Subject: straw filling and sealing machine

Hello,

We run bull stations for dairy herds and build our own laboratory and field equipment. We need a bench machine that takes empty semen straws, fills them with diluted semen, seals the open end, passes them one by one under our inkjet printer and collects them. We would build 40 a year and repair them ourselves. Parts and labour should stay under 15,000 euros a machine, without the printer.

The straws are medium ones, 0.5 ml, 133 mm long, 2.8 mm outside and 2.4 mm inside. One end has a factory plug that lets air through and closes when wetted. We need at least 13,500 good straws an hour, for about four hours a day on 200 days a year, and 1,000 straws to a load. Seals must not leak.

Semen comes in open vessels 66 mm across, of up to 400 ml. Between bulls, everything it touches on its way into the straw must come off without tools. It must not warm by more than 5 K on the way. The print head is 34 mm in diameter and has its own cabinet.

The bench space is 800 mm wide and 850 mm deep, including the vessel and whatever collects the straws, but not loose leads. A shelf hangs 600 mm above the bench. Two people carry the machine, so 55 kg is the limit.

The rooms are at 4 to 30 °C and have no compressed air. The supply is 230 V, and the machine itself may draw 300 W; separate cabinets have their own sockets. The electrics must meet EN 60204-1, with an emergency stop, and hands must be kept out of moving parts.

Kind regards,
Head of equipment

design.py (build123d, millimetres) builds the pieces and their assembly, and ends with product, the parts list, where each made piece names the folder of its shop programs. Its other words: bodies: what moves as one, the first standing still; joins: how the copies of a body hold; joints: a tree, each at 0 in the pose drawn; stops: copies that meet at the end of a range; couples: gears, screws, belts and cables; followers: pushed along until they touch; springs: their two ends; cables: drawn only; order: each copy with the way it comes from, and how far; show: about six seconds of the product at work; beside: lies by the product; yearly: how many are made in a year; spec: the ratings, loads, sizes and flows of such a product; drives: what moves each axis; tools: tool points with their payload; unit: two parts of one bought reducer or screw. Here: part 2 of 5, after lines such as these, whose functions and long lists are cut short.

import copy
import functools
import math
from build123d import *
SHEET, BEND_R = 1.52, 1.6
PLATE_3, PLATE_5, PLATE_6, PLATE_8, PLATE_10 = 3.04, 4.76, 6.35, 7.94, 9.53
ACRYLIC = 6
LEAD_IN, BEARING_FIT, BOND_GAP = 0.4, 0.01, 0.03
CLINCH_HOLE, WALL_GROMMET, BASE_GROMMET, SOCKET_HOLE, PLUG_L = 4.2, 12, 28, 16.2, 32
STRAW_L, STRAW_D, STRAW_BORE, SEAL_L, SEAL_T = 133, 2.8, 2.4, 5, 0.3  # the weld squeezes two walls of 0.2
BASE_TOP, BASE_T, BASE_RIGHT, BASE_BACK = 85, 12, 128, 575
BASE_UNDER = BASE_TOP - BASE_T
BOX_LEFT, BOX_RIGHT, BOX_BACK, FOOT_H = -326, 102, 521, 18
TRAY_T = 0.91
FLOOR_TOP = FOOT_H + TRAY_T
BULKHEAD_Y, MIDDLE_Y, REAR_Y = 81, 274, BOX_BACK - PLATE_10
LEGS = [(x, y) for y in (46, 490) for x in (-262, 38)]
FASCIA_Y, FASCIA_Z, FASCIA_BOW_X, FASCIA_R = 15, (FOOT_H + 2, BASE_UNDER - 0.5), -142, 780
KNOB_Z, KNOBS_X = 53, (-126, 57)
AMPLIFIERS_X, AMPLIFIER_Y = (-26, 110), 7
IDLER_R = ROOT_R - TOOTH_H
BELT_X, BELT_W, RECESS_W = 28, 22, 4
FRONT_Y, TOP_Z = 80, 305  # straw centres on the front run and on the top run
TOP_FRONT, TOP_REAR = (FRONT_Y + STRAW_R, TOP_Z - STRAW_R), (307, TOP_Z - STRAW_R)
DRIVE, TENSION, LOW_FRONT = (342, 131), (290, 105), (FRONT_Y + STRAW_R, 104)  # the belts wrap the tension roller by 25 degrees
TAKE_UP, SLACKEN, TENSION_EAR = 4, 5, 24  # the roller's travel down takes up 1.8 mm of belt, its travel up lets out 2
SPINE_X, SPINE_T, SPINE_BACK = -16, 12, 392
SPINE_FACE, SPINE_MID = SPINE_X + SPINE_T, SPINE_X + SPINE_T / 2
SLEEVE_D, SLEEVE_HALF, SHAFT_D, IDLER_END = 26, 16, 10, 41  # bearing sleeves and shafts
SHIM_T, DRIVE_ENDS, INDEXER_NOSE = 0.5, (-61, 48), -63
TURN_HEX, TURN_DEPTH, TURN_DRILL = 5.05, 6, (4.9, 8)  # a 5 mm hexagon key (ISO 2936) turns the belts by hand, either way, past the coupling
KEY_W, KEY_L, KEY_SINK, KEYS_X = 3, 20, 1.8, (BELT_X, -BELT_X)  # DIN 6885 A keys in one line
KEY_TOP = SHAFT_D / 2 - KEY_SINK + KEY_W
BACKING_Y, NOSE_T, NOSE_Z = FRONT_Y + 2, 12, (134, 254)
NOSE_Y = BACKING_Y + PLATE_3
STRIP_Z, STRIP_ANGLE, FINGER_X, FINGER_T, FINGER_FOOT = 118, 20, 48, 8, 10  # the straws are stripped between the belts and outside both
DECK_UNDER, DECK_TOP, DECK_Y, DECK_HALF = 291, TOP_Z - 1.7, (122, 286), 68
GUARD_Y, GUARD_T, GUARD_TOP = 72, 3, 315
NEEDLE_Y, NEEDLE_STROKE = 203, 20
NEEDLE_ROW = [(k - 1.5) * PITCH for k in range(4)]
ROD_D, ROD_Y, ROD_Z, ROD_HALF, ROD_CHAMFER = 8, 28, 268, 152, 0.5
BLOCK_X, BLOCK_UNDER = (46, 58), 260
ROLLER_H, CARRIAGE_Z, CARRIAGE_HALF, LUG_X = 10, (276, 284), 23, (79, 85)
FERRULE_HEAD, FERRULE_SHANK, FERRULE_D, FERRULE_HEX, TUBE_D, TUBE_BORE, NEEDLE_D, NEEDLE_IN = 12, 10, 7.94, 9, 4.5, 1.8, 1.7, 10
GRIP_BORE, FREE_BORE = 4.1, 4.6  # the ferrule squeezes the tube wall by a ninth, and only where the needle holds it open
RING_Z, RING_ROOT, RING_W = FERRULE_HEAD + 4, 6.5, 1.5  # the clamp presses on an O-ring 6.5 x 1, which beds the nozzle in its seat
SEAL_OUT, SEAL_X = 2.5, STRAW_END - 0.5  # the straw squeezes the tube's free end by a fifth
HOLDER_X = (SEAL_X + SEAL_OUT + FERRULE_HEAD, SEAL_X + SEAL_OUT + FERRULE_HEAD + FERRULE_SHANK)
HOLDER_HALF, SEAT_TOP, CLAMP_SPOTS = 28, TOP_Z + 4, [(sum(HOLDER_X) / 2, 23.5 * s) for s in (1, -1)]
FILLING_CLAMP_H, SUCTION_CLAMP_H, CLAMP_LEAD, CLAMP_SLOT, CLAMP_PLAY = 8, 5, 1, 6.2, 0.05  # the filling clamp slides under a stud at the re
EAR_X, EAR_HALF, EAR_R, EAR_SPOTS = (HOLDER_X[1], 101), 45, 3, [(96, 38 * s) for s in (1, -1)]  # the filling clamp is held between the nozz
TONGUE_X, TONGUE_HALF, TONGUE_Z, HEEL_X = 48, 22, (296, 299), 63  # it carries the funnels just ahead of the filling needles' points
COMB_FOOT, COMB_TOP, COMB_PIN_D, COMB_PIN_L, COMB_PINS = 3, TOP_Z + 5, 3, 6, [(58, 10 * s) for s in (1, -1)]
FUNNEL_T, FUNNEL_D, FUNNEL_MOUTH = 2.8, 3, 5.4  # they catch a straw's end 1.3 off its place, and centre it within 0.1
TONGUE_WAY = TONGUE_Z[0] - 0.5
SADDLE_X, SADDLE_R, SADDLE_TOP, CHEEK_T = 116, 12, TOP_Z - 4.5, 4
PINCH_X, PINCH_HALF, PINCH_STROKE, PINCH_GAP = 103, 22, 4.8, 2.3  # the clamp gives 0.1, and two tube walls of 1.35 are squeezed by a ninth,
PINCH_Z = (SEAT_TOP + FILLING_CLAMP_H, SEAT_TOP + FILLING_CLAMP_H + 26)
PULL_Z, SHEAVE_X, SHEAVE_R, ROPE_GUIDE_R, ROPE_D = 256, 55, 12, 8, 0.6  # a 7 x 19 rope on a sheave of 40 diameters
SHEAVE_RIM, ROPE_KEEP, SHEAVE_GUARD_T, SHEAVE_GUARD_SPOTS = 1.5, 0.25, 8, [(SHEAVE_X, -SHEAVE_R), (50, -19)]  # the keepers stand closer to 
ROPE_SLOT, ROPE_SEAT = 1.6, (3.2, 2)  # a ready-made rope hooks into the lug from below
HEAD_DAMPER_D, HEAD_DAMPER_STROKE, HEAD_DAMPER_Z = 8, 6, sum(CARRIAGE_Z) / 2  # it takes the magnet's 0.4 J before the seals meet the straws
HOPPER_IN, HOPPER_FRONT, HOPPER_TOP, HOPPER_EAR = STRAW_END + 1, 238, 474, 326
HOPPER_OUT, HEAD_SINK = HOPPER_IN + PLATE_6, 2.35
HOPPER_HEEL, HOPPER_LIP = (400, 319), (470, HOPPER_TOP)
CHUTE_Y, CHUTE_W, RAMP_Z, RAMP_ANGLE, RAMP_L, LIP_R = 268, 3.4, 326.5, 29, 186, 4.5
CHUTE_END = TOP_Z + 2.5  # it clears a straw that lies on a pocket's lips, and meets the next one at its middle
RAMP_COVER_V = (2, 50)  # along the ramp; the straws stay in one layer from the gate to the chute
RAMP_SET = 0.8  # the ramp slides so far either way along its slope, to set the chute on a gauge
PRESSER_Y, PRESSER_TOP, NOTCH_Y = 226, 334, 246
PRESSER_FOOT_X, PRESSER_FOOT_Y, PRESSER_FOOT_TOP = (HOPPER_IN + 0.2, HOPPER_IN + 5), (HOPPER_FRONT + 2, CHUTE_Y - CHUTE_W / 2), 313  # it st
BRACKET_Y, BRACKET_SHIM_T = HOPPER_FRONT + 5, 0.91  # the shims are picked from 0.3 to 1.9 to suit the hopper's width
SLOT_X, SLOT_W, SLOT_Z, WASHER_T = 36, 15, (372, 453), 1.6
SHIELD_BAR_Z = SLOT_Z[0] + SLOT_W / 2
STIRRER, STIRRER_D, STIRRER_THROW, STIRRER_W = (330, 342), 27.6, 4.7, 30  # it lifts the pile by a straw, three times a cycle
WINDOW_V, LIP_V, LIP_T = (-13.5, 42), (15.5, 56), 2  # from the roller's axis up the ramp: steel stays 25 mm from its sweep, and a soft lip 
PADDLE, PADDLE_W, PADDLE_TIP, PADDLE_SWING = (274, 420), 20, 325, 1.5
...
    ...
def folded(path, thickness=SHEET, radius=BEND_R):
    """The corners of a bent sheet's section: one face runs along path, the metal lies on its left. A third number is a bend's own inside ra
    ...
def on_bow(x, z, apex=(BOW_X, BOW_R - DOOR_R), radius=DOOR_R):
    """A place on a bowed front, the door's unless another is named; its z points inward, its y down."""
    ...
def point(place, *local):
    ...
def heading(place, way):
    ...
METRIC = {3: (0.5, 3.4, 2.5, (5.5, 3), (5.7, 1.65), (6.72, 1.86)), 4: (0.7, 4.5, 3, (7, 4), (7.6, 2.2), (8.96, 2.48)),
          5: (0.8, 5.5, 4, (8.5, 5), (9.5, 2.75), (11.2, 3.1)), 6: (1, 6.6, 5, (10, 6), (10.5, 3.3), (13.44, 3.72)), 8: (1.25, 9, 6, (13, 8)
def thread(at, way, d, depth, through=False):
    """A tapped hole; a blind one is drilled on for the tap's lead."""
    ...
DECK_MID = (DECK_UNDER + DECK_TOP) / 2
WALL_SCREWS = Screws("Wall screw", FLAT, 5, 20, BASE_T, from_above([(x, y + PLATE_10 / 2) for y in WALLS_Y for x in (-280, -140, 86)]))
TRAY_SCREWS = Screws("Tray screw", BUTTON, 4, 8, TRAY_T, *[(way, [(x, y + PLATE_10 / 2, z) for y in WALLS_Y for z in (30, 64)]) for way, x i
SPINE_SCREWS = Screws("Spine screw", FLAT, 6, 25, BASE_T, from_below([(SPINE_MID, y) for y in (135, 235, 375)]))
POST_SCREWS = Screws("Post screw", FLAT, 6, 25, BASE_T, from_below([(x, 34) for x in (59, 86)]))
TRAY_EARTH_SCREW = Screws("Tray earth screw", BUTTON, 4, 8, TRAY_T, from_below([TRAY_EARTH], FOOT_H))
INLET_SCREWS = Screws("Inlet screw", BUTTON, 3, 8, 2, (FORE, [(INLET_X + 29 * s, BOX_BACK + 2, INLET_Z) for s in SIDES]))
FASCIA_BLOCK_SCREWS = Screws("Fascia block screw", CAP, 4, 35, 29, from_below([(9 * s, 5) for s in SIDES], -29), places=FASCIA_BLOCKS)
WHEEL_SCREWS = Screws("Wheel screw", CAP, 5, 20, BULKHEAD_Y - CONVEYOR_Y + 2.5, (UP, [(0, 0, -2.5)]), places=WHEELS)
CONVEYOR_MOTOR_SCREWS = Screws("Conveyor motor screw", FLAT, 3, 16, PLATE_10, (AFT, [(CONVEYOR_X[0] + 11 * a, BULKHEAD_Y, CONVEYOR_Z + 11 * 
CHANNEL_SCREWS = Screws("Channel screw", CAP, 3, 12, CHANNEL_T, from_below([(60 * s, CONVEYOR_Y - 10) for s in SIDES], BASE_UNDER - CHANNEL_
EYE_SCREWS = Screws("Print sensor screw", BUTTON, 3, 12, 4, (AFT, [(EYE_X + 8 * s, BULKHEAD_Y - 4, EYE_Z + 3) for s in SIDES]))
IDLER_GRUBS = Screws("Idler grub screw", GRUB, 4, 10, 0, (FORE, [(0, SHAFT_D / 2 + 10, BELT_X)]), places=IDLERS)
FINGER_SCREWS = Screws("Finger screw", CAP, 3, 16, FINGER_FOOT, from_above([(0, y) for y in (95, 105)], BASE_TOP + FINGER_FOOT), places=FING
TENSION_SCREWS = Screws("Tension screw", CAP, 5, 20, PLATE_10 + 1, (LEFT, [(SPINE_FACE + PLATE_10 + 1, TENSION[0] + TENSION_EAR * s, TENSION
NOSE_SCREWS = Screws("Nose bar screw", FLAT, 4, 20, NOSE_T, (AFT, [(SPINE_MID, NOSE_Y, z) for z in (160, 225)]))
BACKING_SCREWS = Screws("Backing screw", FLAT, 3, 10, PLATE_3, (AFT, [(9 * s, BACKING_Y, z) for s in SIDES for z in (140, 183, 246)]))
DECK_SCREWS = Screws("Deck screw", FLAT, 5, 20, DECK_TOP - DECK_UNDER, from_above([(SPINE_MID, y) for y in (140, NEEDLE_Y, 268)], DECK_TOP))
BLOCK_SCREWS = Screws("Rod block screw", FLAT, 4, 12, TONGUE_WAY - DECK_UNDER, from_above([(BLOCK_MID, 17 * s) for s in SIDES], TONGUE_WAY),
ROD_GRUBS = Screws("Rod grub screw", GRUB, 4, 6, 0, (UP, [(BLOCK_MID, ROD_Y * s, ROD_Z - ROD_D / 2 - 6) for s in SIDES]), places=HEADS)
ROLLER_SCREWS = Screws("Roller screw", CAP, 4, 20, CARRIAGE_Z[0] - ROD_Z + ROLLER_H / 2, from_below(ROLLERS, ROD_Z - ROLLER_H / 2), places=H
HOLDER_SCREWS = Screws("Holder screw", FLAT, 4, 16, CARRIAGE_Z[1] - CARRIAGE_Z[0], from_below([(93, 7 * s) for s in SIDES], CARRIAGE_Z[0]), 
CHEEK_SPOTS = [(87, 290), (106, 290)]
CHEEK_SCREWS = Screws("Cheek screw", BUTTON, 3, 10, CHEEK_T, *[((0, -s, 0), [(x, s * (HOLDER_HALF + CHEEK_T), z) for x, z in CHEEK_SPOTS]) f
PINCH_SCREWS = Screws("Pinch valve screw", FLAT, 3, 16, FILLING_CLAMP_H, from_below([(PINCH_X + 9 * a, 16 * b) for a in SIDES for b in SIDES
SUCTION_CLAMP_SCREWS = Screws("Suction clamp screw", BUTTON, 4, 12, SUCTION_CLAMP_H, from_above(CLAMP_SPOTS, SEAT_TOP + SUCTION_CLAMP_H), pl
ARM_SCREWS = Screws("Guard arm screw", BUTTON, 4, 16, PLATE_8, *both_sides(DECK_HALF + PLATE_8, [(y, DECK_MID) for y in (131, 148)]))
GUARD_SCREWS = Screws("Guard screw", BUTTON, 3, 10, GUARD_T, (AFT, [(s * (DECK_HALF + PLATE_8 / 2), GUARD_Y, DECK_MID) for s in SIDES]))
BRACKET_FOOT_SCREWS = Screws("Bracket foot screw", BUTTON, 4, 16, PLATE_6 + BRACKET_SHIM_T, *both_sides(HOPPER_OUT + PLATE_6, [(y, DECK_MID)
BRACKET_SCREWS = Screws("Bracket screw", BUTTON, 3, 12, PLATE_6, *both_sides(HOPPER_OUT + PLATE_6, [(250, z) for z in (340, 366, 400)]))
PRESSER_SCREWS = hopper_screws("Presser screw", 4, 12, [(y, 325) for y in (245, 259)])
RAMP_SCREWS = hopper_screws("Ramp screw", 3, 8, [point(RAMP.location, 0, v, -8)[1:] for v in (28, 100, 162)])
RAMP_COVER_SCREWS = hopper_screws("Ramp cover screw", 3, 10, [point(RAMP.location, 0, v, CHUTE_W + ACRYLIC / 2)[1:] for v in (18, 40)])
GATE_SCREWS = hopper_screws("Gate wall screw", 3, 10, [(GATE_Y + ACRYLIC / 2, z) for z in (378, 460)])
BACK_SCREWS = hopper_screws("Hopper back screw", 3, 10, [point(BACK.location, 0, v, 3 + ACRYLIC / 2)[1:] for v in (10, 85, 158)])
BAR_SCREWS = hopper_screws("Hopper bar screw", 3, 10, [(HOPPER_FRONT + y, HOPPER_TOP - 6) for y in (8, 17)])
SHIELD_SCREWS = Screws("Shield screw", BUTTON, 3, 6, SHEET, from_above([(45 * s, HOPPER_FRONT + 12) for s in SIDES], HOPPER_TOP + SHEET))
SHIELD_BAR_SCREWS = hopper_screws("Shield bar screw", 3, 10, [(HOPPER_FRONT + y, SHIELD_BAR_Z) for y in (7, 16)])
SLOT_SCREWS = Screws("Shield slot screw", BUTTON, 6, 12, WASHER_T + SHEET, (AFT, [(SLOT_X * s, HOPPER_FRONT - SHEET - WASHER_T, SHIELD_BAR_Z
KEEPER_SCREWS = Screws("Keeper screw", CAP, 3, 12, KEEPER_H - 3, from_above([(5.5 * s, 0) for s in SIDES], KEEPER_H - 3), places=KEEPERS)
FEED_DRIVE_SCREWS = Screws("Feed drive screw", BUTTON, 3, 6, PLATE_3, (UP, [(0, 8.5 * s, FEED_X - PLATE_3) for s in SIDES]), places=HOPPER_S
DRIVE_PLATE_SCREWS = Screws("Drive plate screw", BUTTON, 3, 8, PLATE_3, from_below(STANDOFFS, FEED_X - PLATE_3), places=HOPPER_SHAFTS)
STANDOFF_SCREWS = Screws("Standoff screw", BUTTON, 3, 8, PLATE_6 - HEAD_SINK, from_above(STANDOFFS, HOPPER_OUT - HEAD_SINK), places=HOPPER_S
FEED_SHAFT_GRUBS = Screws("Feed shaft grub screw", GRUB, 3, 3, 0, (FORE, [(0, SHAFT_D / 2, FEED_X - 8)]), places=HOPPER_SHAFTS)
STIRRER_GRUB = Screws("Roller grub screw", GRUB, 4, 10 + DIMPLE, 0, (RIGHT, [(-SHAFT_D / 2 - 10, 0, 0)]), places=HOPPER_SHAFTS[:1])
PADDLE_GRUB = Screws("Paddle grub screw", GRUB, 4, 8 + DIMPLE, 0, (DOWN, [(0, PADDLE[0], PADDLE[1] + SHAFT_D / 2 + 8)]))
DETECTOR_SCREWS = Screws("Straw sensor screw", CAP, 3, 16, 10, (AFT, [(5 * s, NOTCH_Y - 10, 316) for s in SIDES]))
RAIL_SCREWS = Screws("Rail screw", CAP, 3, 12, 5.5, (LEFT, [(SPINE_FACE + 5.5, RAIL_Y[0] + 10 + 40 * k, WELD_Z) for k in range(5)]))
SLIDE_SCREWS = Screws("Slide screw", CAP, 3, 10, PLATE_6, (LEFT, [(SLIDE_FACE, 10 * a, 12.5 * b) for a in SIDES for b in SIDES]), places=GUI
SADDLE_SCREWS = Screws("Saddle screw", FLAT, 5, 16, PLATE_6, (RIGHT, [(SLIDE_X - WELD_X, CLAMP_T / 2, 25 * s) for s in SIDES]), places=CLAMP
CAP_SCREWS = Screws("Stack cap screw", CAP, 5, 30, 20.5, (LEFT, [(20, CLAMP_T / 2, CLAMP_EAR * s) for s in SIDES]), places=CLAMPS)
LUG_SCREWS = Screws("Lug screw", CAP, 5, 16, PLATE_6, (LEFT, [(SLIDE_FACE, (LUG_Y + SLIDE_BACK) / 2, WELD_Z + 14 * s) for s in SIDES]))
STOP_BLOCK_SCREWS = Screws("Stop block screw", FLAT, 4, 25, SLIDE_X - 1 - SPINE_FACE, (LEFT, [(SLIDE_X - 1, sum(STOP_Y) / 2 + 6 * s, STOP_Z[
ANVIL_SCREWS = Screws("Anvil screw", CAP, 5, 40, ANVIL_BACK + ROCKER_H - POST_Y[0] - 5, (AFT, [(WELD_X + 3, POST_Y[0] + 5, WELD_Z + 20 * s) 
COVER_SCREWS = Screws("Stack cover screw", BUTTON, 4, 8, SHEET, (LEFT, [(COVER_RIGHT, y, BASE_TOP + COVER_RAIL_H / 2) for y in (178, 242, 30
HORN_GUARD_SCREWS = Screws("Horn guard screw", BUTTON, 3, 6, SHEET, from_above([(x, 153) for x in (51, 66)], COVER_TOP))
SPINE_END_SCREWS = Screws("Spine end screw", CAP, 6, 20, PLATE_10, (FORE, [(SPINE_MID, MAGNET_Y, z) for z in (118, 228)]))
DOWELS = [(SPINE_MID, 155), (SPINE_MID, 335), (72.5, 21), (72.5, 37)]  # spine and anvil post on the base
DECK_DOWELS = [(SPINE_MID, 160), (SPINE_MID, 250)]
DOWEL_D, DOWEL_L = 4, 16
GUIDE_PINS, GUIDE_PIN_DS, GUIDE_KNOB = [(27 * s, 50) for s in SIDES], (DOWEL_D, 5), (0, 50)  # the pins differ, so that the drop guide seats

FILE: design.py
def box_wall(y):
    slab(front(y + PLATE_10), [(BOX_LEFT + TRAY_T, FLOOR_TOP, 3), (BOX_RIGHT - TRAY_T, FLOOR_TOP, 3), (BOX_RIGHT - TRAY_T, BASE_UNDER), (BOX_LEFT + TRAY_T, BASE_UNDER)], PLATE_10)
    WALL_SCREWS.tap()
    TRAY_SCREWS.tap()


def make_bulkhead():
    with BuildPart() as part:
        box_wall(BULKHEAD_Y)
        hole((CONVEYOR_X[0], BULKHEAD_Y, CONVEYOR_Z), AFT, 12.2, PLATE_10)
        hole((EYE_X, BULKHEAD_Y, EYE_Z), AFT, 4.5, PLATE_10)
        for x, z in AMPLIFIER_WAYS:
            hole((x, BULKHEAD_Y, z), AFT, WALL_GROMMET, PLATE_10)
        CONVEYOR_MOTOR_SCREWS.clear()
        WHEEL_SCREWS.each.tap(PLATE_10)
        EYE_SCREWS.tap(PLATE_10)
    return part.part


def make_middle_wall():
    with BuildPart() as part:
        box_wall(MIDDLE_Y)
        for xs in ((-300, -155), (-125, 70)):  # cable ways
            slab(front(MIDDLE_Y + PLATE_10), oblong(xs, (FLOOR_TOP + 8, BASE_UNDER - 16), 8), PLATE_10, CUT)
    return part.part


def make_rear_wall():
    with BuildPart() as part:
        box_wall(REAR_Y)
        slab(front(BOX_BACK), oblong(about(INLET_X, 48), about(INLET_Z, 28), 2), PLATE_10, CUT)  # IEC C14 inlet module
        for k in range(8):  # vents
            slab(front(BOX_BACK), oblong(about(-115 + 22 * k, 10), about(INLET_Z - 1, 30), 5), PLATE_10, CUT)
        hole((PORT[0], REAR_Y, PORT[1]), AFT, SOCKET_HOLE, PLATE_10)
        INLET_SCREWS.tap(PLATE_10)
    return part.part


def make_tray():
    top, nose = BASE_UNDER - 0.5, FASCIA_Y + 3
    with BuildPart() as part:
        slab(front(BOX_BACK), folded([(BOX_LEFT, top), (BOX_LEFT, FOOT_H), (BOX_RIGHT, FOOT_H), (BOX_RIGHT, top)], TRAY_T), BOX_BACK - nose)
        slab(level(0), [(BOX_LEFT - 1, 0), (FASCIA_BOW_X, 0), (FASCIA_BOW_X, nose), (BOX_LEFT + 8, nose + 24), (BOX_LEFT - 1, nose + 24)], BASE_TOP, CUT)
        slab(side(BOX_LEFT), oblong((CONVEYOR_Y - 9, CONVEYOR_Y + 7), (CONVEYOR_Z + 12, BASE_TOP), 3), TRAY_T, CUT)  # the straws leave here
        for leg in LEGS:
            hole((*leg, FOOT_H), UP, 9, TRAY_T)
        for k in range(7):  # air inlet under the power supply
            block(about(-280 + 24 * k, 5), about(326, 50), (FOOT_H, FLOOR_TOP), 2.5, CUT)
        TRAY_SCREWS.clear()
        TRAY_EARTH_SCREW.clear()
    return part.part


def make_leg():
    height = BASE_UNDER - FLOOR_TOP
    with BuildPart() as part:
        turned([(0, 0), (9.5, 0), (10, 0.5), (10, height - 0.5), (9.5, height), (0, height)])
        thread((0, 0, 0), UP, 8, 16)
        thread((0, 0, height), DOWN, 6, 15)
    return part.part


def make_fascia():
    apex = (FASCIA_BOW_X, FASCIA_Y)
    spot = lambda x, z: on_bow(x, z, apex, FASCIA_R)
    with BuildPart() as part:
        block((FASCIA_BOW_X, BOX_RIGHT), (FASCIA_Y, FASCIA_Y + SHEET), FASCIA_Z)
        revolve(outline(side(FASCIA_BOW_X), oblong((FASCIA_Y, FASCIA_Y + SHEET), FASCIA_Z)), Axis((FASCIA_BOW_X, FASCIA_Y + FASCIA_R, 0), DOWN), math.degrees(math.asin((FASCIA_BOW_X - BOX_LEFT + 2) / FASCIA_R)))
        for x, z, d in [(x, KNOB_Z, 5.5) for x in KNOBS_X] + [(8, 56, 6.5), (KNOBS_X[0], 66, 4.5), (-72, 66, 4.5)]:
            hole((x, FASCIA_Y, z), AFT, d, SHEET)
        for x in AMPLIFIERS_X:  # open to the top, so that the fascia comes off the amplifiers' leads
            slab(front(FASCIA_Y + SHEET), oblong(about(x - 14, 6), (BASE_UNDER - 15, BASE_TOP), 3), SHEET, CUT)
        for x, z, d in ((-275, 50, 4.5), (-262, 48, 6.5), (-249, 50, 4.5), (-310, 32, 4.5), (-322, 56, 4.5), (-322, 27, 4.5)):
            hole(point(spot(x, z), 0, 0, -1), heading(spot(x, z), UP), d, 4)
        slab(Plane(spot(-173, 57) * Pos(0, 0, -1)), oblong((-18, 18), (-2, 2), 2), 4, CUT)  # sight slot on the conveyor
    return part.part


def make_fascia_block():
    with BuildPart() as part:
        block((-15, 15), (0, 10), (-29, 0))
        FASCIA_BLOCK_SCREWS.clear()
        thread((0, 0, KNOB_Z - BASE_UNDER), AFT, 5, 10, through=True)
    return part.part


def make_straw_channel():
    """It stacks the falling straws over the round belts; only the lowest passes under its gate, whose edge has a lead-in."""
    under, slot = BASE_UNDER - CHANNEL_T, about(CONVEYOR_Y, CHANNEL_W)
    with BuildPart() as part:
        block((-DROP_HALF - 14.5, DROP_HALF + 6.5), (CONVEYOR_Y - 15, BULKHEAD_Y - 0.5), (under, BASE_UNDER), 2)
        block((-DROP_HALF, DROP_HALF), slot, (under, BASE_UNDER), CHANNEL_W / 2, CUT)
        block((-DROP_HALF - 15, 0), slot, (under, under + CHANNEL_GATE), mode=CUT)
        turned([(0, 0), *drill_point(GATE_LEAD_D, 0)], Pos(GATE_LEAD_X, CONVEYOR_Y, under + CHANNEL_GATE), CUT)
        CHANNEL_SCREWS.clear()
    return part.part


def grooved_rim(radius):
    """The corners of a wheel's rim for two round belts, front to back."""
    half, r = WHEEL_W / 2, ROUND_BELT_D / 2
    rim = [(radius - 0.4, -half), (radius, 0.4 - half)]
    for z in (-ROUND_BELT_GAP / 2, ROUND_BELT_GAP / 2):
        rim += [(radius, z - r), (radius - r, z - r, r), (radius - r, z + r, r), (radius, z + r)]
    return rim + [(radius, half - 0.4), (radius - 0.4, half)]


def drop_rib(radius):
    turned(oblong((radius - RIB_DROP, radius + 1), about(0, ROUND_BELT_GAP)), mode=CUT)


def make_conveyor_pulley():
    half, hub = WHEEL_W / 2, 8
    with BuildPart() as part:
        turned([(0, -half - hub), (8.6, -half - hub), (9, 0.4 - half - hub), (9, -half), *grooved_rim(CONVEYOR_R), (0, half)])
        drop_rib(CONVEYOR_R)
        reamed((0, 0, half), DOWN, 6, WHEEL_W + hub)
        thread((9, 0, -half - 4), LEFT, 4, 7.2, through=True)
    return part.part


def idle_wheel(radius):
    half, seat = WHEEL_W / 2, (16 + BOND_GAP) / 2  # a 625 bearing is bonded in
    with BuildPart() as part:
        turned([(seat + LEAD_IN, -half), *grooved_rim(radius), (6.5, half), (6.5, 2.5), (seat, 2.5), (seat, LEAD_IN - half)])
        drop_rib(radius)
    return part.part


def make_conveyor_wheel():
    return idle_wheel(CONVEYOR_R)


def make_snub_roller():
    return idle_wheel(SNUB_R)


def make_wheel_spacer():
    with BuildPart() as part:
        turned(oblong((2.65, 4), (2.5, BULKHEAD_Y - CONVEYOR_Y)))
    return part.part


# ---- Belt frame
def make_spine():
    nose, seat, top = FRONT_Y + 2.5, NOSE_Y + NOSE_T, TOP_FRONT[1] + 18.5
    with BuildPart() as part:
        slab(side(SPINE_X), [(nose, BASE_TOP, 18), (TENSION[0] - 16, BASE_TOP, 2), (TENSION[0] - 16, TENSION[1] + 18, 12), (TENSION[0] + 16, TENSION[1] + 18, 12), (TENSION[0] + 16, BASE_TOP, 2),
                             (SPINE_BACK, BASE_TOP), (SPINE_BACK, 240, 3), (TOP_REAR[0] + 18.5, 240, 12), (TOP_REAR[0] + 18.5, top, 17), (TOP_REAR[0] - 7, top, 8), (DECK_Y[1] + 4, DECK_UNDER, 7),
                             (DECK_Y[0] - 4, DECK_UNDER, 7), (TOP_FRONT[0] + 7, top, 8), (nose, top, 17), (nose, TOP_FRONT[1] - 6, 10), (seat, NOSE_Z[1] + 4, 7), (seat, NOSE_Z[0] - 4, 7), (nose, LOW_FRONT[1] + 6, 10)], SPINE_T)
        slab(side(SPINE_X), oblong((135, 275), (208, 246), 12), SPINE_T, CUT)
        for axis in (TOP_FRONT, TOP_REAR, LOW_FRONT, DRIVE):
            reamed((SPINE_FACE, *axis), LEFT, SLEEVE_D, SPINE_T)
        for s in SIDES:
            hole((SPINE_FACE, NEEDLE_Y + s * ROD_Y, ROD_Z), LEFT, ROD_D + 1, SPINE_T)
        for screws in (SPINE_SCREWS, NOSE_SCREWS, DECK_SCREWS, SPINE_END_SCREWS):
            screws.tap()
        for screws in (TENSION_SCREWS, RAIL_SCREWS, STOP_BLOCK_SCREWS):
            screws.tap(SPINE_T)
        dowel_holes(DOWELS[:2], BASE_TOP, UP, DOWEL_L / 2 + 1)
        for spot in DECK_DOWELS:
            reamed((*spot, DECK_UNDER), DOWN, DOWEL_D, DOWEL_L / 2, blind=True)
    return part.part


def sleeve(shoulder):
    """The housing of two 6900 bearings; it is bonded in up to its shoulder, as a press fit would close its thin seats."""
    r, seat, end = (SLEEVE_D - BOND_GAP) / 2, (22 - BEARING_FIT) / 2, SLEEVE_HALF
    with BuildPart() as part:
        turned([(seat + LEAD_IN, -end), (r - LEAD_IN, -end), (r, LEAD_IN - end), (r, shoulder), (15, shoulder), (15, end - LEAD_IN), (15 - LEAD_IN, end), (seat + LEAD_IN, end), (seat, end - LEAD_IN),
                (seat, end - 6), (9.5, end - 6), (9.5, 6 - end), (seat, 6 - end), (seat, LEAD_IN - end)])
    return part.part


def make_bearing_sleeve():
    return sleeve(SPINE_FACE)


def make_tension_sleeve():
    return sleeve(SPINE_FACE + PLATE_10)


def make_tension_arm():
    (y, z), half = TENSION, TENSION_EAR + 8
    with BuildPart() as part:
        slab(side(SPINE_FACE), [(y - 20, BASE_TOP + TAKE_UP, 10), (y + 20, BASE_TOP + TAKE_UP, 10), (y + half, z - 6, 6), (y + half, z + 18, 6), (y - half, z + 18, 6), (y - half, z - 6, 6)], PLATE_10)
        reamed((SPINE_FACE + PLATE_10, y, z), LEFT, SLEEVE_D, PLATE_10)
        for seat, _ in TENSION_SCREWS.spots:
            slab(side(SPINE_FACE), oblong(about(seat.Y, 5.8), (seat.Z - SLACKEN - 2.9, seat.Z + TAKE_UP + 2.9), 2.9), PLATE_10, CUT)
    return part.part


def shaft(start, end):
    """10 m5 under the bearings; the ends are a sliding fit for the wheels."""
    r, slip = (SHAFT_D + BEARING_FIT) / 2, SHAFT_D / 2 - 0.015
    turned([(0, start), (slip - 0.5, start), (slip, start + 0.5), (slip, -SLEEVE_HALF - 0.4), (r, -SLEEVE_HALF), (r, SLEEVE_HALF), (slip, SLEEVE_HALF + 0.4), (slip, end - 0.5), (slip - 0.5, end), (0, end)])


def make_idler_shaft():
    with BuildPart() as part:
        shaft(-IDLER_END, IDLER_END)
    return part.part


def key(middle, length=KEY_L, mode=Mode.ADD):
    """A round-ended key on the +y side of a shaft along z, or its seat."""
    slab(front(KEY_TOP), oblong(about(0, KEY_W), about(middle, length), KEY_W / 2), KEY_W, mode)


def keyed_bore(start, end):
    hole((0, 0, start), UP, SHAFT_D, end - start)
    block(about(0, KEY_W + 0.02), (0, KEY_TOP + 0.2), (start, end), mode=CUT)


def make_drive_shaft():
    with BuildPart() as part:
        shaft(*DRIVE_ENDS)
        for x in KEYS_X:
            key(x, mode=CUT)
        turned([(0, 0), (TURN_DRILL[0] / 2, 0), *drill_point(*TURN_DRILL)], facing((0, 0, DRIVE_ENDS[1]), DOWN), CUT)
        hexagon(DRIVE_ENDS[1] - TURN_DEPTH, TURN_HEX, TURN_DEPTH, CUT)
    return part.part


def make_idler():
    face, flange = BELT_X - BELT_W / 2 - 0.4, BELT_X + BELT_W / 2 + 0.4
    with BuildPart() as part:
        turned([(0, SLEEVE_HALF), (6.5, SLEEVE_HALF), (6.5, face), (IDLER_R - 0.3, face), (IDLER_R, face + 0.3), (IDLER_R, flange), (19, flange), (19, IDLER_END - 0.4), (18.6, IDLER_END), (0, IDLER_END)])
        reamed((0, 0, SLEEVE_HALF), UP, SHAFT_D, IDLER_END - SLEEVE_HALF)
        IDLER_GRUBS.tap_to_bore(IDLER_R - SHAFT_D / 2)
    return part.part


def make_nose_bar():
    with BuildPart() as part:
        block((SPINE_X, -SPINE_X), (NOSE_Y, NOSE_Y + NOSE_T), NOSE_Z)
        NOSE_SCREWS.clear()
        BACKING_SCREWS.tap(NOSE_T)
    return part.part


STRIP_END = (DROP_Y[1], STRIP_Z - (BACKING_Y - DROP_Y[1]) / math.tan(math.radians(STRIP_ANGLE)))


def make_backing_plate():
    """Its foot leans forward between the belts and strips the straws out of their grooves."""
    with BuildPart() as part:
        slab(side(SPINE_X), folded([(BACKING_Y, 272), (BACKING_Y, STRIP_Z), STRIP_END], PLATE_3, 4), -2 * SPINE_X)
        BACKING_SCREWS.clear()
    return part.part


def make_stripper_finger():
    """It leans like the backing plate's foot, so that a straw leaves both belts at once, and leads it down into the slot."""
    heel, back, foot, top = 111, BACKING_Y + 6, BASE_TOP + FINGER_FOOT, STRIP_Z + 8
    with BuildPart() as part:
        slab(side(-FINGER_T / 2), [(DROP_Y[1], BASE_TOP), (heel, BASE_TOP), (heel, foot, 2), (back, foot, 3), (back, top, 2), (BACKING_Y + 1.5, top, 1), (BACKING_Y, STRIP_Z), STRIP_END], FINGER_T)
        FINGER_SCREWS.clear()
    return part.part

def make_drop_guide():
    face, top, fence = DROP_Y[0], BASE_TOP + 11, 12
    with BuildPart() as part:
        block((-40, 40), (36, face), (BASE_TOP, top + fence), 3)
        block((-41, 41), (30, face - 6), (top, top + fence), mode=CUT)
        hole((*GUIDE_KNOB, top), DOWN, 5.5, top - BASE_TOP)
        for spot, d in zip(GUIDE_PINS, GUIDE_PIN_DS):
            hole((*spot, top), DOWN, d + 0.2, top - BASE_TOP)
    return part.part


def make_deck():
    waist, ear, floor = BLOCK_X[1] + 3, HOPPER_OUT - BRACKET_SHIM_T, TOP_FRONT[1] + IDLER_R - 0.1
    with BuildPart() as part:
        slab(level(DECK_UNDER), mirrored([(DECK_HALF, DECK_Y[0], 2), (DECK_HALF, 158, 2), (waist, 166, 7), (waist, HOPPER_FRONT - 10, 7), (ear, HOPPER_FRONT, 2), (ear, HOPPER_EAR, 2),
                                          (IDLER_END + 3, HOPPER_EAR, 3), (IDLER_END + 3, DECK_Y[1], 3)]), DECK_TOP - DECK_UNDER)
        for s in SIDES:
            block(about(s * BELT_X, BELT_W + 1), (DECK_Y[0], DECK_Y[1]), (floor, DECK_TOP), mode=CUT)
            block(about(s * (TONGUE_X + 12), 30), about(NEEDLE_Y, 2 * TONGUE_HALF + 4), (TONGUE_WAY, DECK_TOP), 4, CUT)
        DECK_SCREWS.clear()
        BLOCK_SCREWS.each.clear()
        ARM_SCREWS.tap()
        BRACKET_FOOT_SCREWS.tap()
        dowel_holes(DECK_DOWELS, DECK_UNDER, UP, DECK_TOP - DECK_UNDER, blind=False)
    return part.part


def make_guard_arm():
    with BuildPart() as part:
        slab(side(0), [(GUARD_Y + GUARD_T, HOOD_TOP + 2), (157, HOOD_TOP + 2, 3), (157, DECK_TOP + 1, 3), (128, GUARD_TOP - GUARD_T - 0.2, 10), (GUARD_Y + GUARD_T, GUARD_TOP - GUARD_T - 0.2, 9)], PLATE_8)
        for seat, _ in ARM_SCREWS.spots[:2]:
            hole((0, seat.Y, seat.Z), RIGHT, 4.5, PLATE_8)
        thread((PLATE_8 / 2, GUARD_Y + GUARD_T, DECK_MID), AFT, 3, 8)
    return part.part


def make_corner_guard():
    half = DECK_HALF + PLATE_8
    with BuildPart() as part:
        slab(side(-half), folded([(126, GUARD_TOP), (GUARD_Y, GUARD_TOP), (GUARD_Y, 264)], GUARD_T, 8), 2 * half)
        for s in SIDES:
            slab(front(GUARD_Y + GUARD_T), oblong(about(s * (half + 1), 2 * PLATE_8 + 2), (250, HOOD_TOP + 3), 2), GUARD_T, CUT)
        GUARD_SCREWS.clear()
    return part.part


# ---- Needle heads
def make_rod_block():
    x0, x1 = BLOCK_X
    with BuildPart() as part:
        slab(side(x0), [(-38, BLOCK_UNDER, 3), (38, BLOCK_UNDER, 3), (38, 278, 3), (25, DECK_UNDER), (-25, DECK_UNDER), (-38, 278, 3)], x1 - x0)
        for s in SIDES:
            reamed((x1, s * ROD_Y, ROD_Z), LEFT, ROD_D, x1 - x0)
            for x, y in SHEAVE_GUARD_SPOTS:  # for the sheave and its guard, on either hand
                thread((x, s * y, BLOCK_UNDER), UP, 3, 9)
        thread((x1, 0, ROD_Z), LEFT, 5, x1 - x0, through=True)
        hole((x1, 0, HEAD_DAMPER_Z), LEFT, HEAD_DAMPER_D, x1 - x0)  # M8 x 1
        BLOCK_SCREWS.tap()
        ROD_GRUBS.tap_to_bore(ROD_Z - ROD_D / 2 - BLOCK_UNDER)
    return part.part


def make_sheave_guard():
    """It follows the sheave's rim round the rope's wrap; the suction side takes it turned over."""
    reach, nose, half = SHEAVE_R + SHEAVE_RIM + ROPE_KEEP, SHEAVE_X + 5, SHEAVE_GUARD_T / 2
    left, fore, end = SHEAVE_X - reach, SHEAVE_R - reach, SHEAVE_R + 4
    with BuildPart() as part:
        slab(level(-half), [(nose, -24, 2), (nose, fore, 1), (left, fore, reach), (left, end, 1), (left - 4, end, 1), (left - 4, -6, 6), (BLOCK_X[0] - 1, -24, 3)], SHEAVE_GUARD_T)
        for spot in SHEAVE_GUARD_SPOTS:
            hole((*spot, -half), UP, METRIC[3][1], SHEAVE_GUARD_T)
    return part.part


def make_guide_rod():
    with BuildPart() as part:
        boss((0, 0, -ROD_HALF), UP, ROD_D, 2 * ROD_HALF)  # 8 h6 hardened shafting
        chamfer(part.edges().filter_by(GeomType.CIRCLE), ROD_CHAMFER)
    return part.part


def make_needle_carriage():
    with BuildPart() as part:
        block((BLOCK_X[1], SADDLE_X - 2), (-CARRIAGE_HALF, CARRIAGE_HALF), CARRIAGE_Z, 3)
        block(LUG_X, (-6, 6), (PULL_Z - 4, CARRIAGE_Z[0]), 1)
        hole((LUG_X[1], 0, ROD_Z), LEFT, 6.4, LUG_X[1] - LUG_X[0])
        block(LUG_X, about(0, ROPE_SLOT), (PULL_Z - 4, PULL_Z + ROPE_SLOT / 2), mode=CUT)
        turned([(0, 0), (ROPE_SEAT[0] / 2, 0), *drill_point(*ROPE_SEAT)], facing((LUG_X[1], 0, PULL_Z), LEFT), CUT)  # the rope's stop lies in here
        ROLLER_SCREWS.tap(CARRIAGE_Z[1] - CARRIAGE_Z[0])
        HOLDER_SCREWS.clear()
    return part.part


def make_nozzle_holder():
    """Four open seats at the belt's pitch, a tongue for the funnel comb, two ears for the filling clamp, and the saddle that the tubes run over."""
    floor, (under, over), (x0, x1), root = CARRIAGE_Z[1], TONGUE_Z, EAR_X, PINCH_HALF - 2
    ear = [(x0 - EAR_R, root), (x0 - EAR_R, HOLDER_HALF), (x0, HOLDER_HALF, EAR_R), (x0, EAR_HALF, EAR_R), (x1, EAR_HALF, EAR_R)]
    beside, above = [(x1, HOLDER_HALF, EAR_R), (x1 + EAR_R, HOLDER_HALF), (x1 + EAR_R, root)], [(x1, PINCH_HALF, 2), (x0, PINCH_HALF, 2), (x0, root)]
    with BuildPart() as part:
        slab(front(HOLDER_HALF), [(HEEL_X, floor), (SADDLE_X, floor), (SADDLE_X, SADDLE_TOP, SADDLE_R), (HOLDER_X[1], SADDLE_TOP), (HOLDER_X[1], SEAT_TOP), (HOLDER_X[0], SEAT_TOP), (HOLDER_X[0], over),
                                  (TONGUE_X, over), (TONGUE_X, under), (HEEL_X, under)], 2 * HOLDER_HALF)
        for s in SIDES:
            block((TONGUE_X - 10, HOLDER_X[0]), about(s * (TONGUE_HALF + 10), 20), (floor, SEAT_TOP), 4, CUT)
            for low, high, inner in ((under, SADDLE_TOP, beside), (SADDLE_TOP, SEAT_TOP, above)):
                slab(level(low), [(x, s * y, *r) for x, y, *r in ear + inner], high - low)
        for y in NEEDLE_ROW:
            slab(side(HOLDER_X[0]), oblong(about(y, FERRULE_D), (TOP_Z - FERRULE_D / 2, SEAT_TOP + FERRULE_D), FERRULE_D / 2), FERRULE_SHANK, CUT)
        for spot in COMB_PINS:
            reamed((*spot, over), DOWN, COMB_PIN_D, over - under)
        for spot in EAR_SPOTS:
            thread((*spot, SEAT_TOP), DOWN, 5, SEAT_TOP - under, through=True)
        for screws in (HOLDER_SCREWS, CHEEK_SCREWS, SUCTION_CLAMP_SCREWS):
            screws.tap()
    return part.part


def make_funnel_comb():
    """A funnel in line with each needle, on a foot that catches their drips. It pulls off its two pins, and is changed with the nozzles at each sire."""
    under, wall, throat, mouth = TONGUE_Z[1], TONGUE_X + FUNNEL_T, FUNNEL_D / 2, FUNNEL_MOUTH / 2
    with BuildPart() as part:
        slab(front(TONGUE_HALF), [(TONGUE_X, under), (SEAL_X, under), (SEAL_X, under + COMB_FOOT), (wall, under + COMB_FOOT), (wall, COMB_TOP), (TONGUE_X, COMB_TOP)], 2 * TONGUE_HALF)
        for y in NEEDLE_ROW:
            turned([(0, 0), (mouth, 0), (throat, mouth - throat), (throat, FUNNEL_T), (0, FUNNEL_T)], facing((TONGUE_X, y, TOP_Z), RIGHT), CUT)
        for spot in COMB_PINS:
            reamed((*spot, under), UP, COMB_PIN_D, COMB_FOOT)
    return part.part


def make_filling_clamp():
    """A plastic plate that keeps the pinch valve's heat from the nozzles. With the knob slackened it slides off outward; a sire's nozzles, tubes and comb then lift out."""
    nose, tail, heel, wing = HOLDER_X[0], SADDLE_X + 1, EAR_X[1] + 7, EAR_HALF + 2
    half = [(nose, HOLDER_HALF), (EAR_X[0], HOLDER_HALF, 2.5), (EAR_X[0], wing, 2), (heel, wing, 4), (heel, HOLDER_HALF, 4), (tail, HOLDER_HALF, 2)]
    with BuildPart() as part:
        slab(level(SEAT_TOP), half + [(x, -y, *r) for x, y, *r in reversed(half)], FILLING_CLAMP_H)
        slab(front(HOLDER_HALF), [(nose, SEAT_TOP), (nose + CLAMP_LEAD, SEAT_TOP), (nose, SEAT_TOP + CLAMP_LEAD)], 2 * HOLDER_HALF, CUT)  # it rides up on the O-rings
        block(about(PINCH_X, 7), about(0, 2 * PINCH_HALF + 3), (SEAT_TOP, PINCH_Z[0]), 2.5, CUT)  # for the blade
        for x, y in EAR_SPOTS:
            block((EAR_X[0] - CLAMP_SLOT, x + CLAMP_SLOT / 2), about(y, CLAMP_SLOT), (SEAT_TOP, PINCH_Z[0]), CLAMP_SLOT / 2, CUT)
        PINCH_SCREWS.clear()
    return part.part


def make_suction_clamp():
    with BuildPart() as part:
        block(HOLDER_X, (-HOLDER_HALF, HOLDER_HALF), (SEAT_TOP, SEAT_TOP + SUCTION_CLAMP_H))
        for spot in CLAMP_SPOTS:
            hole((*spot, SEAT_TOP), UP, METRIC[4][1], SUCTION_CLAMP_H)
    return part.part


def make_tube_cheek():
    top = SEAT_TOP - 0.5
    with BuildPart() as part:
        slab(front(CHEEK_T / 2), [(HOLDER_X[0], CARRIAGE_Z[1], 2), (102, CARRIAGE_Z[1], 4), (106, ROD_Z + 5, 6), (123, ROD_Z + 5, 8), (123, 292, 14), (108, top, 8), (HOLDER_X[0], top, 2)], CHEEK_T)
        slab(front(CHEEK_T / 2), oblong((EAR_X[0] - EAR_R - 0.3, EAR_X[1] + EAR_R + 0.3), (TONGUE_Z[0] - 0.7, SEAT_TOP + 2), 1), CHEEK_T, CUT)  # for the holder's ear
        for x, z in CHEEK_SPOTS:
            hole((x, -CHEEK_T / 2, z), AFT, 3.4, CHEEK_T)
    return part.part


def make_nozzle_ferrule():
    r, end = FERRULE_D / 2 - 0.03, FERRULE_HEAD + FERRULE_SHANK
    tight, free, grip = GRIP_BORE / 2, FREE_BORE / 2, NEEDLE_IN - SEAL_OUT
    with BuildPart() as part:
        hexagon(0, FERRULE_HEX, FERRULE_HEAD)
        turned([(0, FERRULE_HEAD), (r, FERRULE_HEAD), (r, end - LEAD_IN), (r - LEAD_IN, end), (0, end)])
        turned(oblong((RING_ROOT / 2, FERRULE_D), about(RING_Z, RING_W)), mode=CUT)
        turned([(0, 0), (tight, 0), (tight, grip), (free, grip + 0.6 * (free - tight)), (free, end - 0.6), (free + 0.6, end), (0, end)], mode=CUT)
    return part.part


def make_needle_spring():
    with BuildPart() as part:
        turned(oblong((4.2, 5), (0, LUG_X[0] - BLOCK_X[1])))
    return part.part


def make_take_up_spring():
    with BuildPart() as part:
        turned(oblong((2.85, 3.25), (0, PULL_TAIL - PULL_MAGNET_Y[1])))
    return part.part


def make_home_flag():
    with BuildPart() as part:
        turned(oblong((METRIC[3][1] / 2, FLAG_D / 2), (0, SHEET)))
    return part.part


# ---- Hopper
def hopper_side(x):
    notch, roof = PRESSER_FOOT_Y[1] + 0.3, PRESSER_FOOT_TOP + 2.5  # for the presser's foot
    slab(side(x), [(HOPPER_FRONT, roof), (notch, roof, 2.5), (notch, DECK_TOP), (HOPPER_EAR, DECK_TOP), (HOPPER_EAR, HOPPER_HEEL[1], 3), (*HOPPER_HEEL, 6), (*HOPPER_LIP, 3), (HOPPER_FRONT, HOPPER_TOP, 2)], PLATE_6)
    for screws in (PRESSER_SCREWS, RAMP_COVER_SCREWS, GATE_SCREWS, BACK_SCREWS, BAR_SCREWS, SHIELD_BAR_SCREWS):
        screws.clear(HEAD_SINK)
    RAMP_SCREWS.slots(HEAD_SINK, RAMP.y_dir, RAMP_SET)
    BRACKET_SCREWS.tap(PLATE_6)


def make_right_hopper_side():
    with BuildPart() as part:
        hopper_side(HOPPER_IN)
        hole((HOPPER_IN, *LEAD_WAY), RIGHT, WALL_GROMMET, PLATE_6)
        STANDOFF_SCREWS.each.clear(HEAD_SINK)
    return part.part


def make_left_hopper_side():
    with BuildPart() as part:
        hopper_side(-HOPPER_OUT)
        for axis in (STIRRER, PADDLE):
            reamed((-HOPPER_OUT, *axis), RIGHT, 8, PLATE_6)
    return part.part


def make_hopper_bracket():
    y0 = BRACKET_Y
    with BuildPart() as part:
        slab(side(0), [(y0, DECK_UNDER - 2, 2), (HOPPER_EAR, DECK_UNDER - 2, 2), (HOPPER_EAR, DECK_TOP + 2, 4), (y0 + 14, 409, 5), (y0, 409, 3)], PLATE_6)
        slab(side(0), [(y0 + 15, 309, 5), (y0 + 64, 309, 5), (y0 + 15, 384, 5)], PLATE_6, CUT)
        for screws in (BRACKET_FOOT_SCREWS, BRACKET_SCREWS):
            for seat, _ in screws.spots[:3]:
                hole((0, seat.Y, seat.Z), RIGHT, METRIC[screws.d][1], PLATE_6)
    return part.part


def make_bracket_shim():
    with BuildPart() as part:
        slab(side(0), oblong((BRACKET_Y, HOPPER_EAR), about(DECK_MID, 11.5), 1), BRACKET_SHIM_T)
        for seat, _ in BRACKET_FOOT_SCREWS.spots[:3]:
            hole((0, seat.Y, seat.Z), RIGHT, METRIC[4][1], BRACKET_SHIM_T)
    return part.part


def make_ramp():
    """Its front lip is the chute's rear wall; the stirring roller works through its window."""
    leg, start, stop, flat = 13.5, 16, RAMP_L - 16, HOPPER_IN - SHEET - BEND_R
    lip, end = point(RAMP.location, 0, 0, 0)[1:], point(RAMP.location, 0, RAMP_L, 0)[1:]
    with BuildPart() as part:
        slab(side(-HOPPER_IN), folded([end, (*lip, LIP_R), (lip[0], CHUTE_END)]), 2 * HOPPER_IN)
        for s in SIDES:
            slab(RAMP.offset(-SHEET - 1), oblong(about(s * HOPPER_IN, 2 * (HOPPER_IN - flat)), (start - 2, RAMP_L + 1)), SHEET + 2, CUT)
        slab(Plane(point(RAMP.location, 0, stop, 0), x_dir=RIGHT, z_dir=-RAMP.y_dir), folded([(HOPPER_IN, -leg), (HOPPER_IN, 0), (-HOPPER_IN, 0), (-HOPPER_IN, -leg)]), stop - start)
        slab(RAMP.offset(-SHEET - 1), oblong(about(0, STIRRER_W + 2), [STIRRER_V + v for v in WINDOW_V], 2), SHEET + 2, CUT)
        hole((-HOPPER_IN, *STIRRER), RIGHT, 16, 2 * HOPPER_IN)  # the flanges clear the roller's shaft and bush
        RAMP_SCREWS.clinch()
    return part.part


def make_roller_lip():
    """It is bonded under the ramp where the roller runs in, and gives way to a finger."""
    with BuildPart() as part:
        slab(level(-SHEET - LIP_T), oblong(about(0, STIRRER_W), [STIRRER_V + v for v in LIP_V], 2), LIP_T)
    return part.part


def make_ramp_cover():
    with BuildPart() as part:
        slab(RAMP.offset(CHUTE_W), oblong((-HOPPER_IN, HOPPER_IN), RAMP_COVER_V), ACRYLIC)
        slab(RAMP.offset(CHUTE_W), oblong(about(0, PADDLE_W + 2), (-5, 15), 1), ACRYLIC, CUT)
        RAMP_COVER_SCREWS.tap()
    return part.part


def make_gate_wall():
    with BuildPart() as part:
        block((-HOPPER_IN, HOPPER_IN), (GATE_Y, GATE_Y + ACRYLIC), (GATE_FOOT.Z + 0.3, HOPPER_TOP))
        GATE_SCREWS.tap()
    return part.part


def make_hopper_back():
    with BuildPart() as part:
        slab(BACK.offset(3), oblong((-HOPPER_IN, HOPPER_IN), (2, 166)), ACRYLIC)
        BACK_SCREWS.tap()
    return part.part


def make_hopper_bar():
    with BuildPart() as part:
        block((-HOPPER_IN, HOPPER_IN), (HOPPER_FRONT + 2, HOPPER_FRONT + 22), (HOPPER_TOP - 12, HOPPER_TOP))
        BAR_SCREWS.tap()
        SHIELD_SCREWS.tap()
    return part.part


def make_shield_bar():
    with BuildPart() as part:
        block((-HOPPER_IN, HOPPER_IN), (HOPPER_FRONT, HOPPER_FRONT + 20), about(SHIELD_BAR_Z, 12))
        SHIELD_BAR_SCREWS.tap()
        SLOT_SCREWS.tap()
    return part.part


def make_shield_washer():
    """Its step fills the slot and bears on the bar, so the screw does not dish it."""
    bore, step, rim = METRIC[6][1] / 2, SLOT_W / 2 - 0.2, SLOT_W / 2 + 1.5
    with BuildPart() as part:
        turned([(bore, 0), (rim - LEAD_IN, 0), (rim, LEAD_IN), (rim, WASHER_T), (step, WASHER_T), (step, WASHER_T + SHEET), (bore, WASHER_T + SHEET)])
    return part.part


def make_presser():
    """Its rear edge holds back all but the straw in the pocket; two ribs over the belts' recesses slope down to seat it. Its feet set their height over the deck."""
    rear, under, low, rib = CHUTE_Y - CHUTE_W / 2, CHUTE_END, TOP_Z + STRAW_D / 2 + 0.1, RECESS_W - 1.2
    with BuildPart() as part:
        block((-HOPPER_IN, HOPPER_IN), (PRESSER_Y, rear), (under, PRESSER_TOP))
        block(about(0, 2 * PRESSER_FOOT_X[1]), (PRESSER_Y, rear), (under, PRESSER_FOOT_TOP))
        for s in SIDES:
            slab(side(s * BELT_X - rib / 2), [(PRESSER_Y, low), (rear - 20, low), (rear, under), (PRESSER_Y, under)], rib)
            block([s * x for x in PRESSER_FOOT_X], PRESSER_FOOT_Y, (DECK_TOP, under))
        block(about(0, 27), (PRESSER_Y - 10, NOTCH_Y), (under, PRESSER_TOP), 5, CUT)
        block(about(0, PADDLE_W + 8), (rear - 5, rear + 10), (PADDLE_TIP - 1, PRESSER_TOP), 3.5, CUT)
        PRESSER_SCREWS.tap()
        KEEPER_SCREWS.each.tap()
        DETECTOR_SCREWS.tap()
    return part.part


def make_paddle():
    """Its slope turns the straws round the ramp's lip; swung back, it shuts the chute."""
    y, z = PADDLE
    tip = CHUTE_Y - CHUTE_W / 2
    with BuildPart() as part:
        slab(side(-PADDLE_W / 2), [(y - 10, PADDLE_TIP), (tip, PADDLE_TIP), (y + 10, 360, 10), (y + 10, z + 13, 4), (y - 10, z + 13, 4)], PADDLE_W)
        reamed((PADDLE_W / 2, y, z), LEFT, SHAFT_D, PADDLE_W)
        PADDLE_GRUB.tap_to_bore(8 + DIMPLE)
    return part.part


def make_feed_shaft():
    r, shoulder, end = SHAFT_D / 2 - 0.015, -HOPPER_IN + 1.6, FEED_X - PLATE_3 - 0.5
    with BuildPart() as part:
        turned([(0, -HOPPER_OUT), (2.57, -HOPPER_OUT), (2.97, 0.4 - HOPPER_OUT), (2.97, shoulder), (r - 0.4, shoulder), (r, shoulder + 0.4), (r, end - 0.4), (r - 0.4, end), (0, end)])
        reamed((0, 0, end), DOWN, 4, 10, blind=True)
        FEED_SHAFT_GRUBS.tap_to_bore(3)
        turned([(0, 0), (2.1, 0), *drill_point(4.2, DIMPLE - 0.3)], facing((-SHAFT_D / 2, 0, 0), RIGHT), CUT)  # seat for the grub screw of roller or paddle
    return part.part


def make_drive_plate():
    with BuildPart() as part:
        slab(level(FEED_X - PLATE_3), [(-12.5, -12.5, 12.5), (12.5, -12.5, 12.5), (12.5, STANDOFFS[0][1] + 5, 4), (-12.5, STANDOFFS[0][1] + 5, 4)], PLATE_3)
        hole((0, 0, FEED_X), DOWN, 7.2, PLATE_3)
        FEED_DRIVE_SCREWS.clear()
        DRIVE_PLATE_SCREWS.clear()
    return part.part


def make_stirring_roller():
    r, half = STIRRER_D / 2, STIRRER_W / 2
    with BuildPart() as part:
        turned([(0, -half), (r - 1, -half), (r, 1 - half), (r, half - 1), (r - 1, half), (0, half)], Pos(-STIRRER_THROW, 0))
        reamed((0, 0, half), DOWN, SHAFT_D, STIRRER_W)
        STIRRER_GRUB.tap_to_bore(r + STIRRER_THROW - SHAFT_D / 2 + DIMPLE)
    return part.part


def make_shield():
    """Its right side widens toward the foot; two slots show the level of the straws."""
    y, top, foot, wide = HOPPER_FRONT - SHEET, HOPPER_TOP + SHEET, PRESSER_TOP + 1, 113
    with BuildPart() as part:
        slab(side(-HOPPER_OUT), folded([(HOPPER_FRONT + 22, top), (y, top), (y, foot)]), 2 * HOPPER_OUT)
        slab(front(HOPPER_FRONT), [(HOPPER_OUT, foot), (wide, foot, 2), (HOPPER_OUT, top - 5)], SHEET)
        for s in SIDES:
            slab(front(HOPPER_FRONT), oblong(about(s * SLOT_X, SLOT_W), SLOT_Z, SLOT_W / 2), SHEET, CUT)
        SHIELD_SCREWS.clear()
    return part.part


def make_shield_keeper():
    with BuildPart() as part:
        block((-10, 10), about(0, KEEPER_T), (0, KEEPER_H), 2)
        KEEPER_SCREWS.clear(sunk=3)
    return part.part


# ---- Welder
def make_horn_carriage():
    with BuildPart() as part:
        slab(side(SLIDE_X), [(124, WELD_Z - 45, 4), (285, WELD_Z - 45, 6), (SLIDE_BACK + 2, WELD_Z - 19, 4), (SLIDE_BACK + 2, WELD_Z + 19, 4), (285, WELD_Z + 45, 6), (124, WELD_Z + 45, 4)], PLATE_6)
        for screws in (SLIDE_SCREWS.each, SADDLE_SCREWS.each, LUG_SCREWS):
            screws.clear()
    return part.part


def make_push_lug():
    """Its foot rides on the damper, and ends the stroke on the stop block."""
    with BuildPart() as part:
        block((PUSH_X - 7, SLIDE_X), (LUG_Y, SLIDE_BACK), (WELD_DAMPER_AT[2] - 10, WELD_Z + 20))
        thread((PUSH_X, SLIDE_BACK, WELD_Z), FORE, 6, SLIDE_BACK - LUG_Y, through=True)
        LUG_SCREWS.tap(SLIDE_X - PUSH_X + 7)
    return part.part


WELD_DAMPER_SEAT = (WELD_DAMPER_AT[0], STOP_Y[1], WELD_DAMPER_AT[2])


def make_stop_block():
    with BuildPart() as part:
        block((SPINE_FACE, SLIDE_X - 1), STOP_Y, STOP_Z)
        hole(WELD_DAMPER_SEAT, FORE, WELD_DAMPER_D, STOP_Y[1] - STOP_Y[0])  # M10 x 1
        STOP_BLOCK_SCREWS.clear()
    return part.part


def make_stack_saddle():
    with BuildPart() as part:
        slab(front(CLAMP_T), oblong((SLIDE_FACE - WELD_X, -0.5), about(0, 2 * CLAMP_EAR + 12), 1), CLAMP_T)
        hole((0, 0, 0), AFT, STACK_D, CLAMP_T)
        SADDLE_SCREWS.tap()
        CAP_SCREWS.tap()
    return part.part


def make_stack_cap():
    ear = CLAMP_EAR + 6
    with BuildPart() as part:
        slab(front(CLAMP_T), [(0.5, -ear, 1), (20, -ear, 1), (20, -24.5, 3.5), (33, -13, 14), (33, 13, 14), (20, 24.5, 3.5), (20, ear, 1), (0.5, ear, 1)], CLAMP_T)
        hole((0, 0, 0), AFT, STACK_D, CLAMP_T)
        CAP_SCREWS.clear()
    return part.part


def make_horn():
    """A half-wave blade for 40 kHz; its face spans four straws. It is left long, and its face is ground back until it sounds true."""
    with BuildPart() as part:
        slab(level(-20), mirrored([(JAW_W / 2, 0), (JAW_W / 2, HORN_BLADE, 16), (15, HORN_BLADE + 12, 3), (15, HORN_L, 1)]), 40)
        thread((0, HORN_L, 0), FORE, 8, 15)
    return part.part


def make_anvil():
    """A lead-in on top turns bent straws onto its face. It rocks on a land across its back, so its two screws set it parallel to the horn."""
    top = WELD_Z + ANVIL_H / 2
    with BuildPart() as part:
        slab(level(top - ANVIL_H), [(WELD_X - 7, ANVIL_BACK), (ADJUSTER_X + ADJUSTER_D / 2, ANVIL_BACK), (ADJUSTER_X + ADJUSTER_D / 2, ANVIL_BACK + 9, 3), (WELD_X + JAW_W / 2, ANVIL_FACE), (WELD_X - JAW_W / 2, ANVIL_FACE), (WELD_X - 7, ANVIL_FACE - 10, 3)], ANVIL_H)
        slab(side(POST_X[0]), [(ANVIL_FACE, top - ANVIL_LEAD), (ANVIL_FACE, top), (ANVIL_FACE - ANVIL_LEAD, top)], POST_X[1] - POST_X[0], CUT)
        for s in SIDES:
            block(POST_X, (ANVIL_BACK, ANVIL_BACK + ROCKER_H), about(WELD_Z + s * (ROCKER_W + ANVIL_H) / 2, ANVIL_H), mode=CUT)
        ANVIL_SCREWS.tap()
    return part.part


def make_anvil_post():
    depth = POST_Y[1] - POST_Y[0]
    with BuildPart() as part:
        slab(front(POST_Y[1]), [(POST_X[0], BASE_TOP), (POST_X[1], BASE_TOP), (POST_X[1], POST_TOP, 5), (POST_X[0], POST_TOP, 5)], depth)
        hole((ADJUSTER_X, POST_Y[0], WELD_Z), AFT, ADJUSTER_D, depth)  # M24 x 1
        ANVIL_SCREWS.clear(sunk=5)
        POST_SCREWS.tap()
        thread((POST_X[0] + 8, sum(POST_Y) / 2, POST_TOP), DOWN, 4, 9.4)
        dowel_holes(DOWELS[2:], BASE_TOP, UP, DOWEL_L / 2 + 1)
    return part.part

def make_anvil_adjuster():
    """A fine-threaded plug with a knurled knob. The anvil's land lies on its head; the two anvil screws pull it on, and so lock the thread."""
    r, knob, end = ADJUSTER_D / 2, ADJUSTER_KNOB[0] / 2, ADJUSTER_L + ADJUSTER_KNOB[1]
    head, neck, relieved = ADJUSTER_HEAD_D / 2, ADJUSTER_RELIEF_D / 2, ADJUSTER_HEAD_T + ADJUSTER_RELIEF_W
    with BuildPart() as part:
        turned([(0, 0), (head - 0.5, 0), (head, 0.5), (head, ADJUSTER_HEAD_T), (neck, ADJUSTER_HEAD_T), (neck, relieved), (r, relieved + r - neck),
                (r, ADJUSTER_L - 0.7), (r - 0.7, ADJUSTER_L), (knob, ADJUSTER_L), (knob, end - 0.5), (knob - 0.5, end), (0, end)])
        turned([(0, 0), (2.25, 0), *drill_point(4.5, 4)], facing((0, 0, end), DOWN), CUT)
    return part.part


def make_stop_collar():
    """The spring's seat. It stays 1 mm short of the magnet's back, and catches the plunger only when the push rod is off."""
    length, bore, clear, sink = TAIL_Y - WELD_MAGNET_BACK - WELD_STROKE - 1, SHAFT_D / 2 + 0.03, METRIC[6][1] / 2, METRIC[6][5][0] / 2
    with BuildPart() as part:
        turned([(sink, 0), (13.5, 0), (14, 0.5), (14, 8), (7, 8), (7, length - 0.4), (6.6, length), (bore + LEAD_IN, length), (bore, length - LEAD_IN), (bore, COLLAR_FLOOR), (clear, COLLAR_FLOOR), (clear, sink - clear)])
    return part.part


def make_horn_spring():
    with BuildPart() as part:
        turned(oblong((8.6, 10), (0, TAIL_Y - 8 - WELD_MAGNET_BACK)))
    return part.part


def make_stack_cover():
    with BuildPart() as part:
        slab(front(318), folded([(COVER_RIGHT, BASE_TOP), (COVER_RIGHT, COVER_TOP - 20), (COVER_RIGHT - 22, COVER_TOP), (IDLER_END + 3, COVER_TOP)]), 173)
        COVER_SCREWS.clear()
        HORN_GUARD_SCREWS.clear()
    return part.part
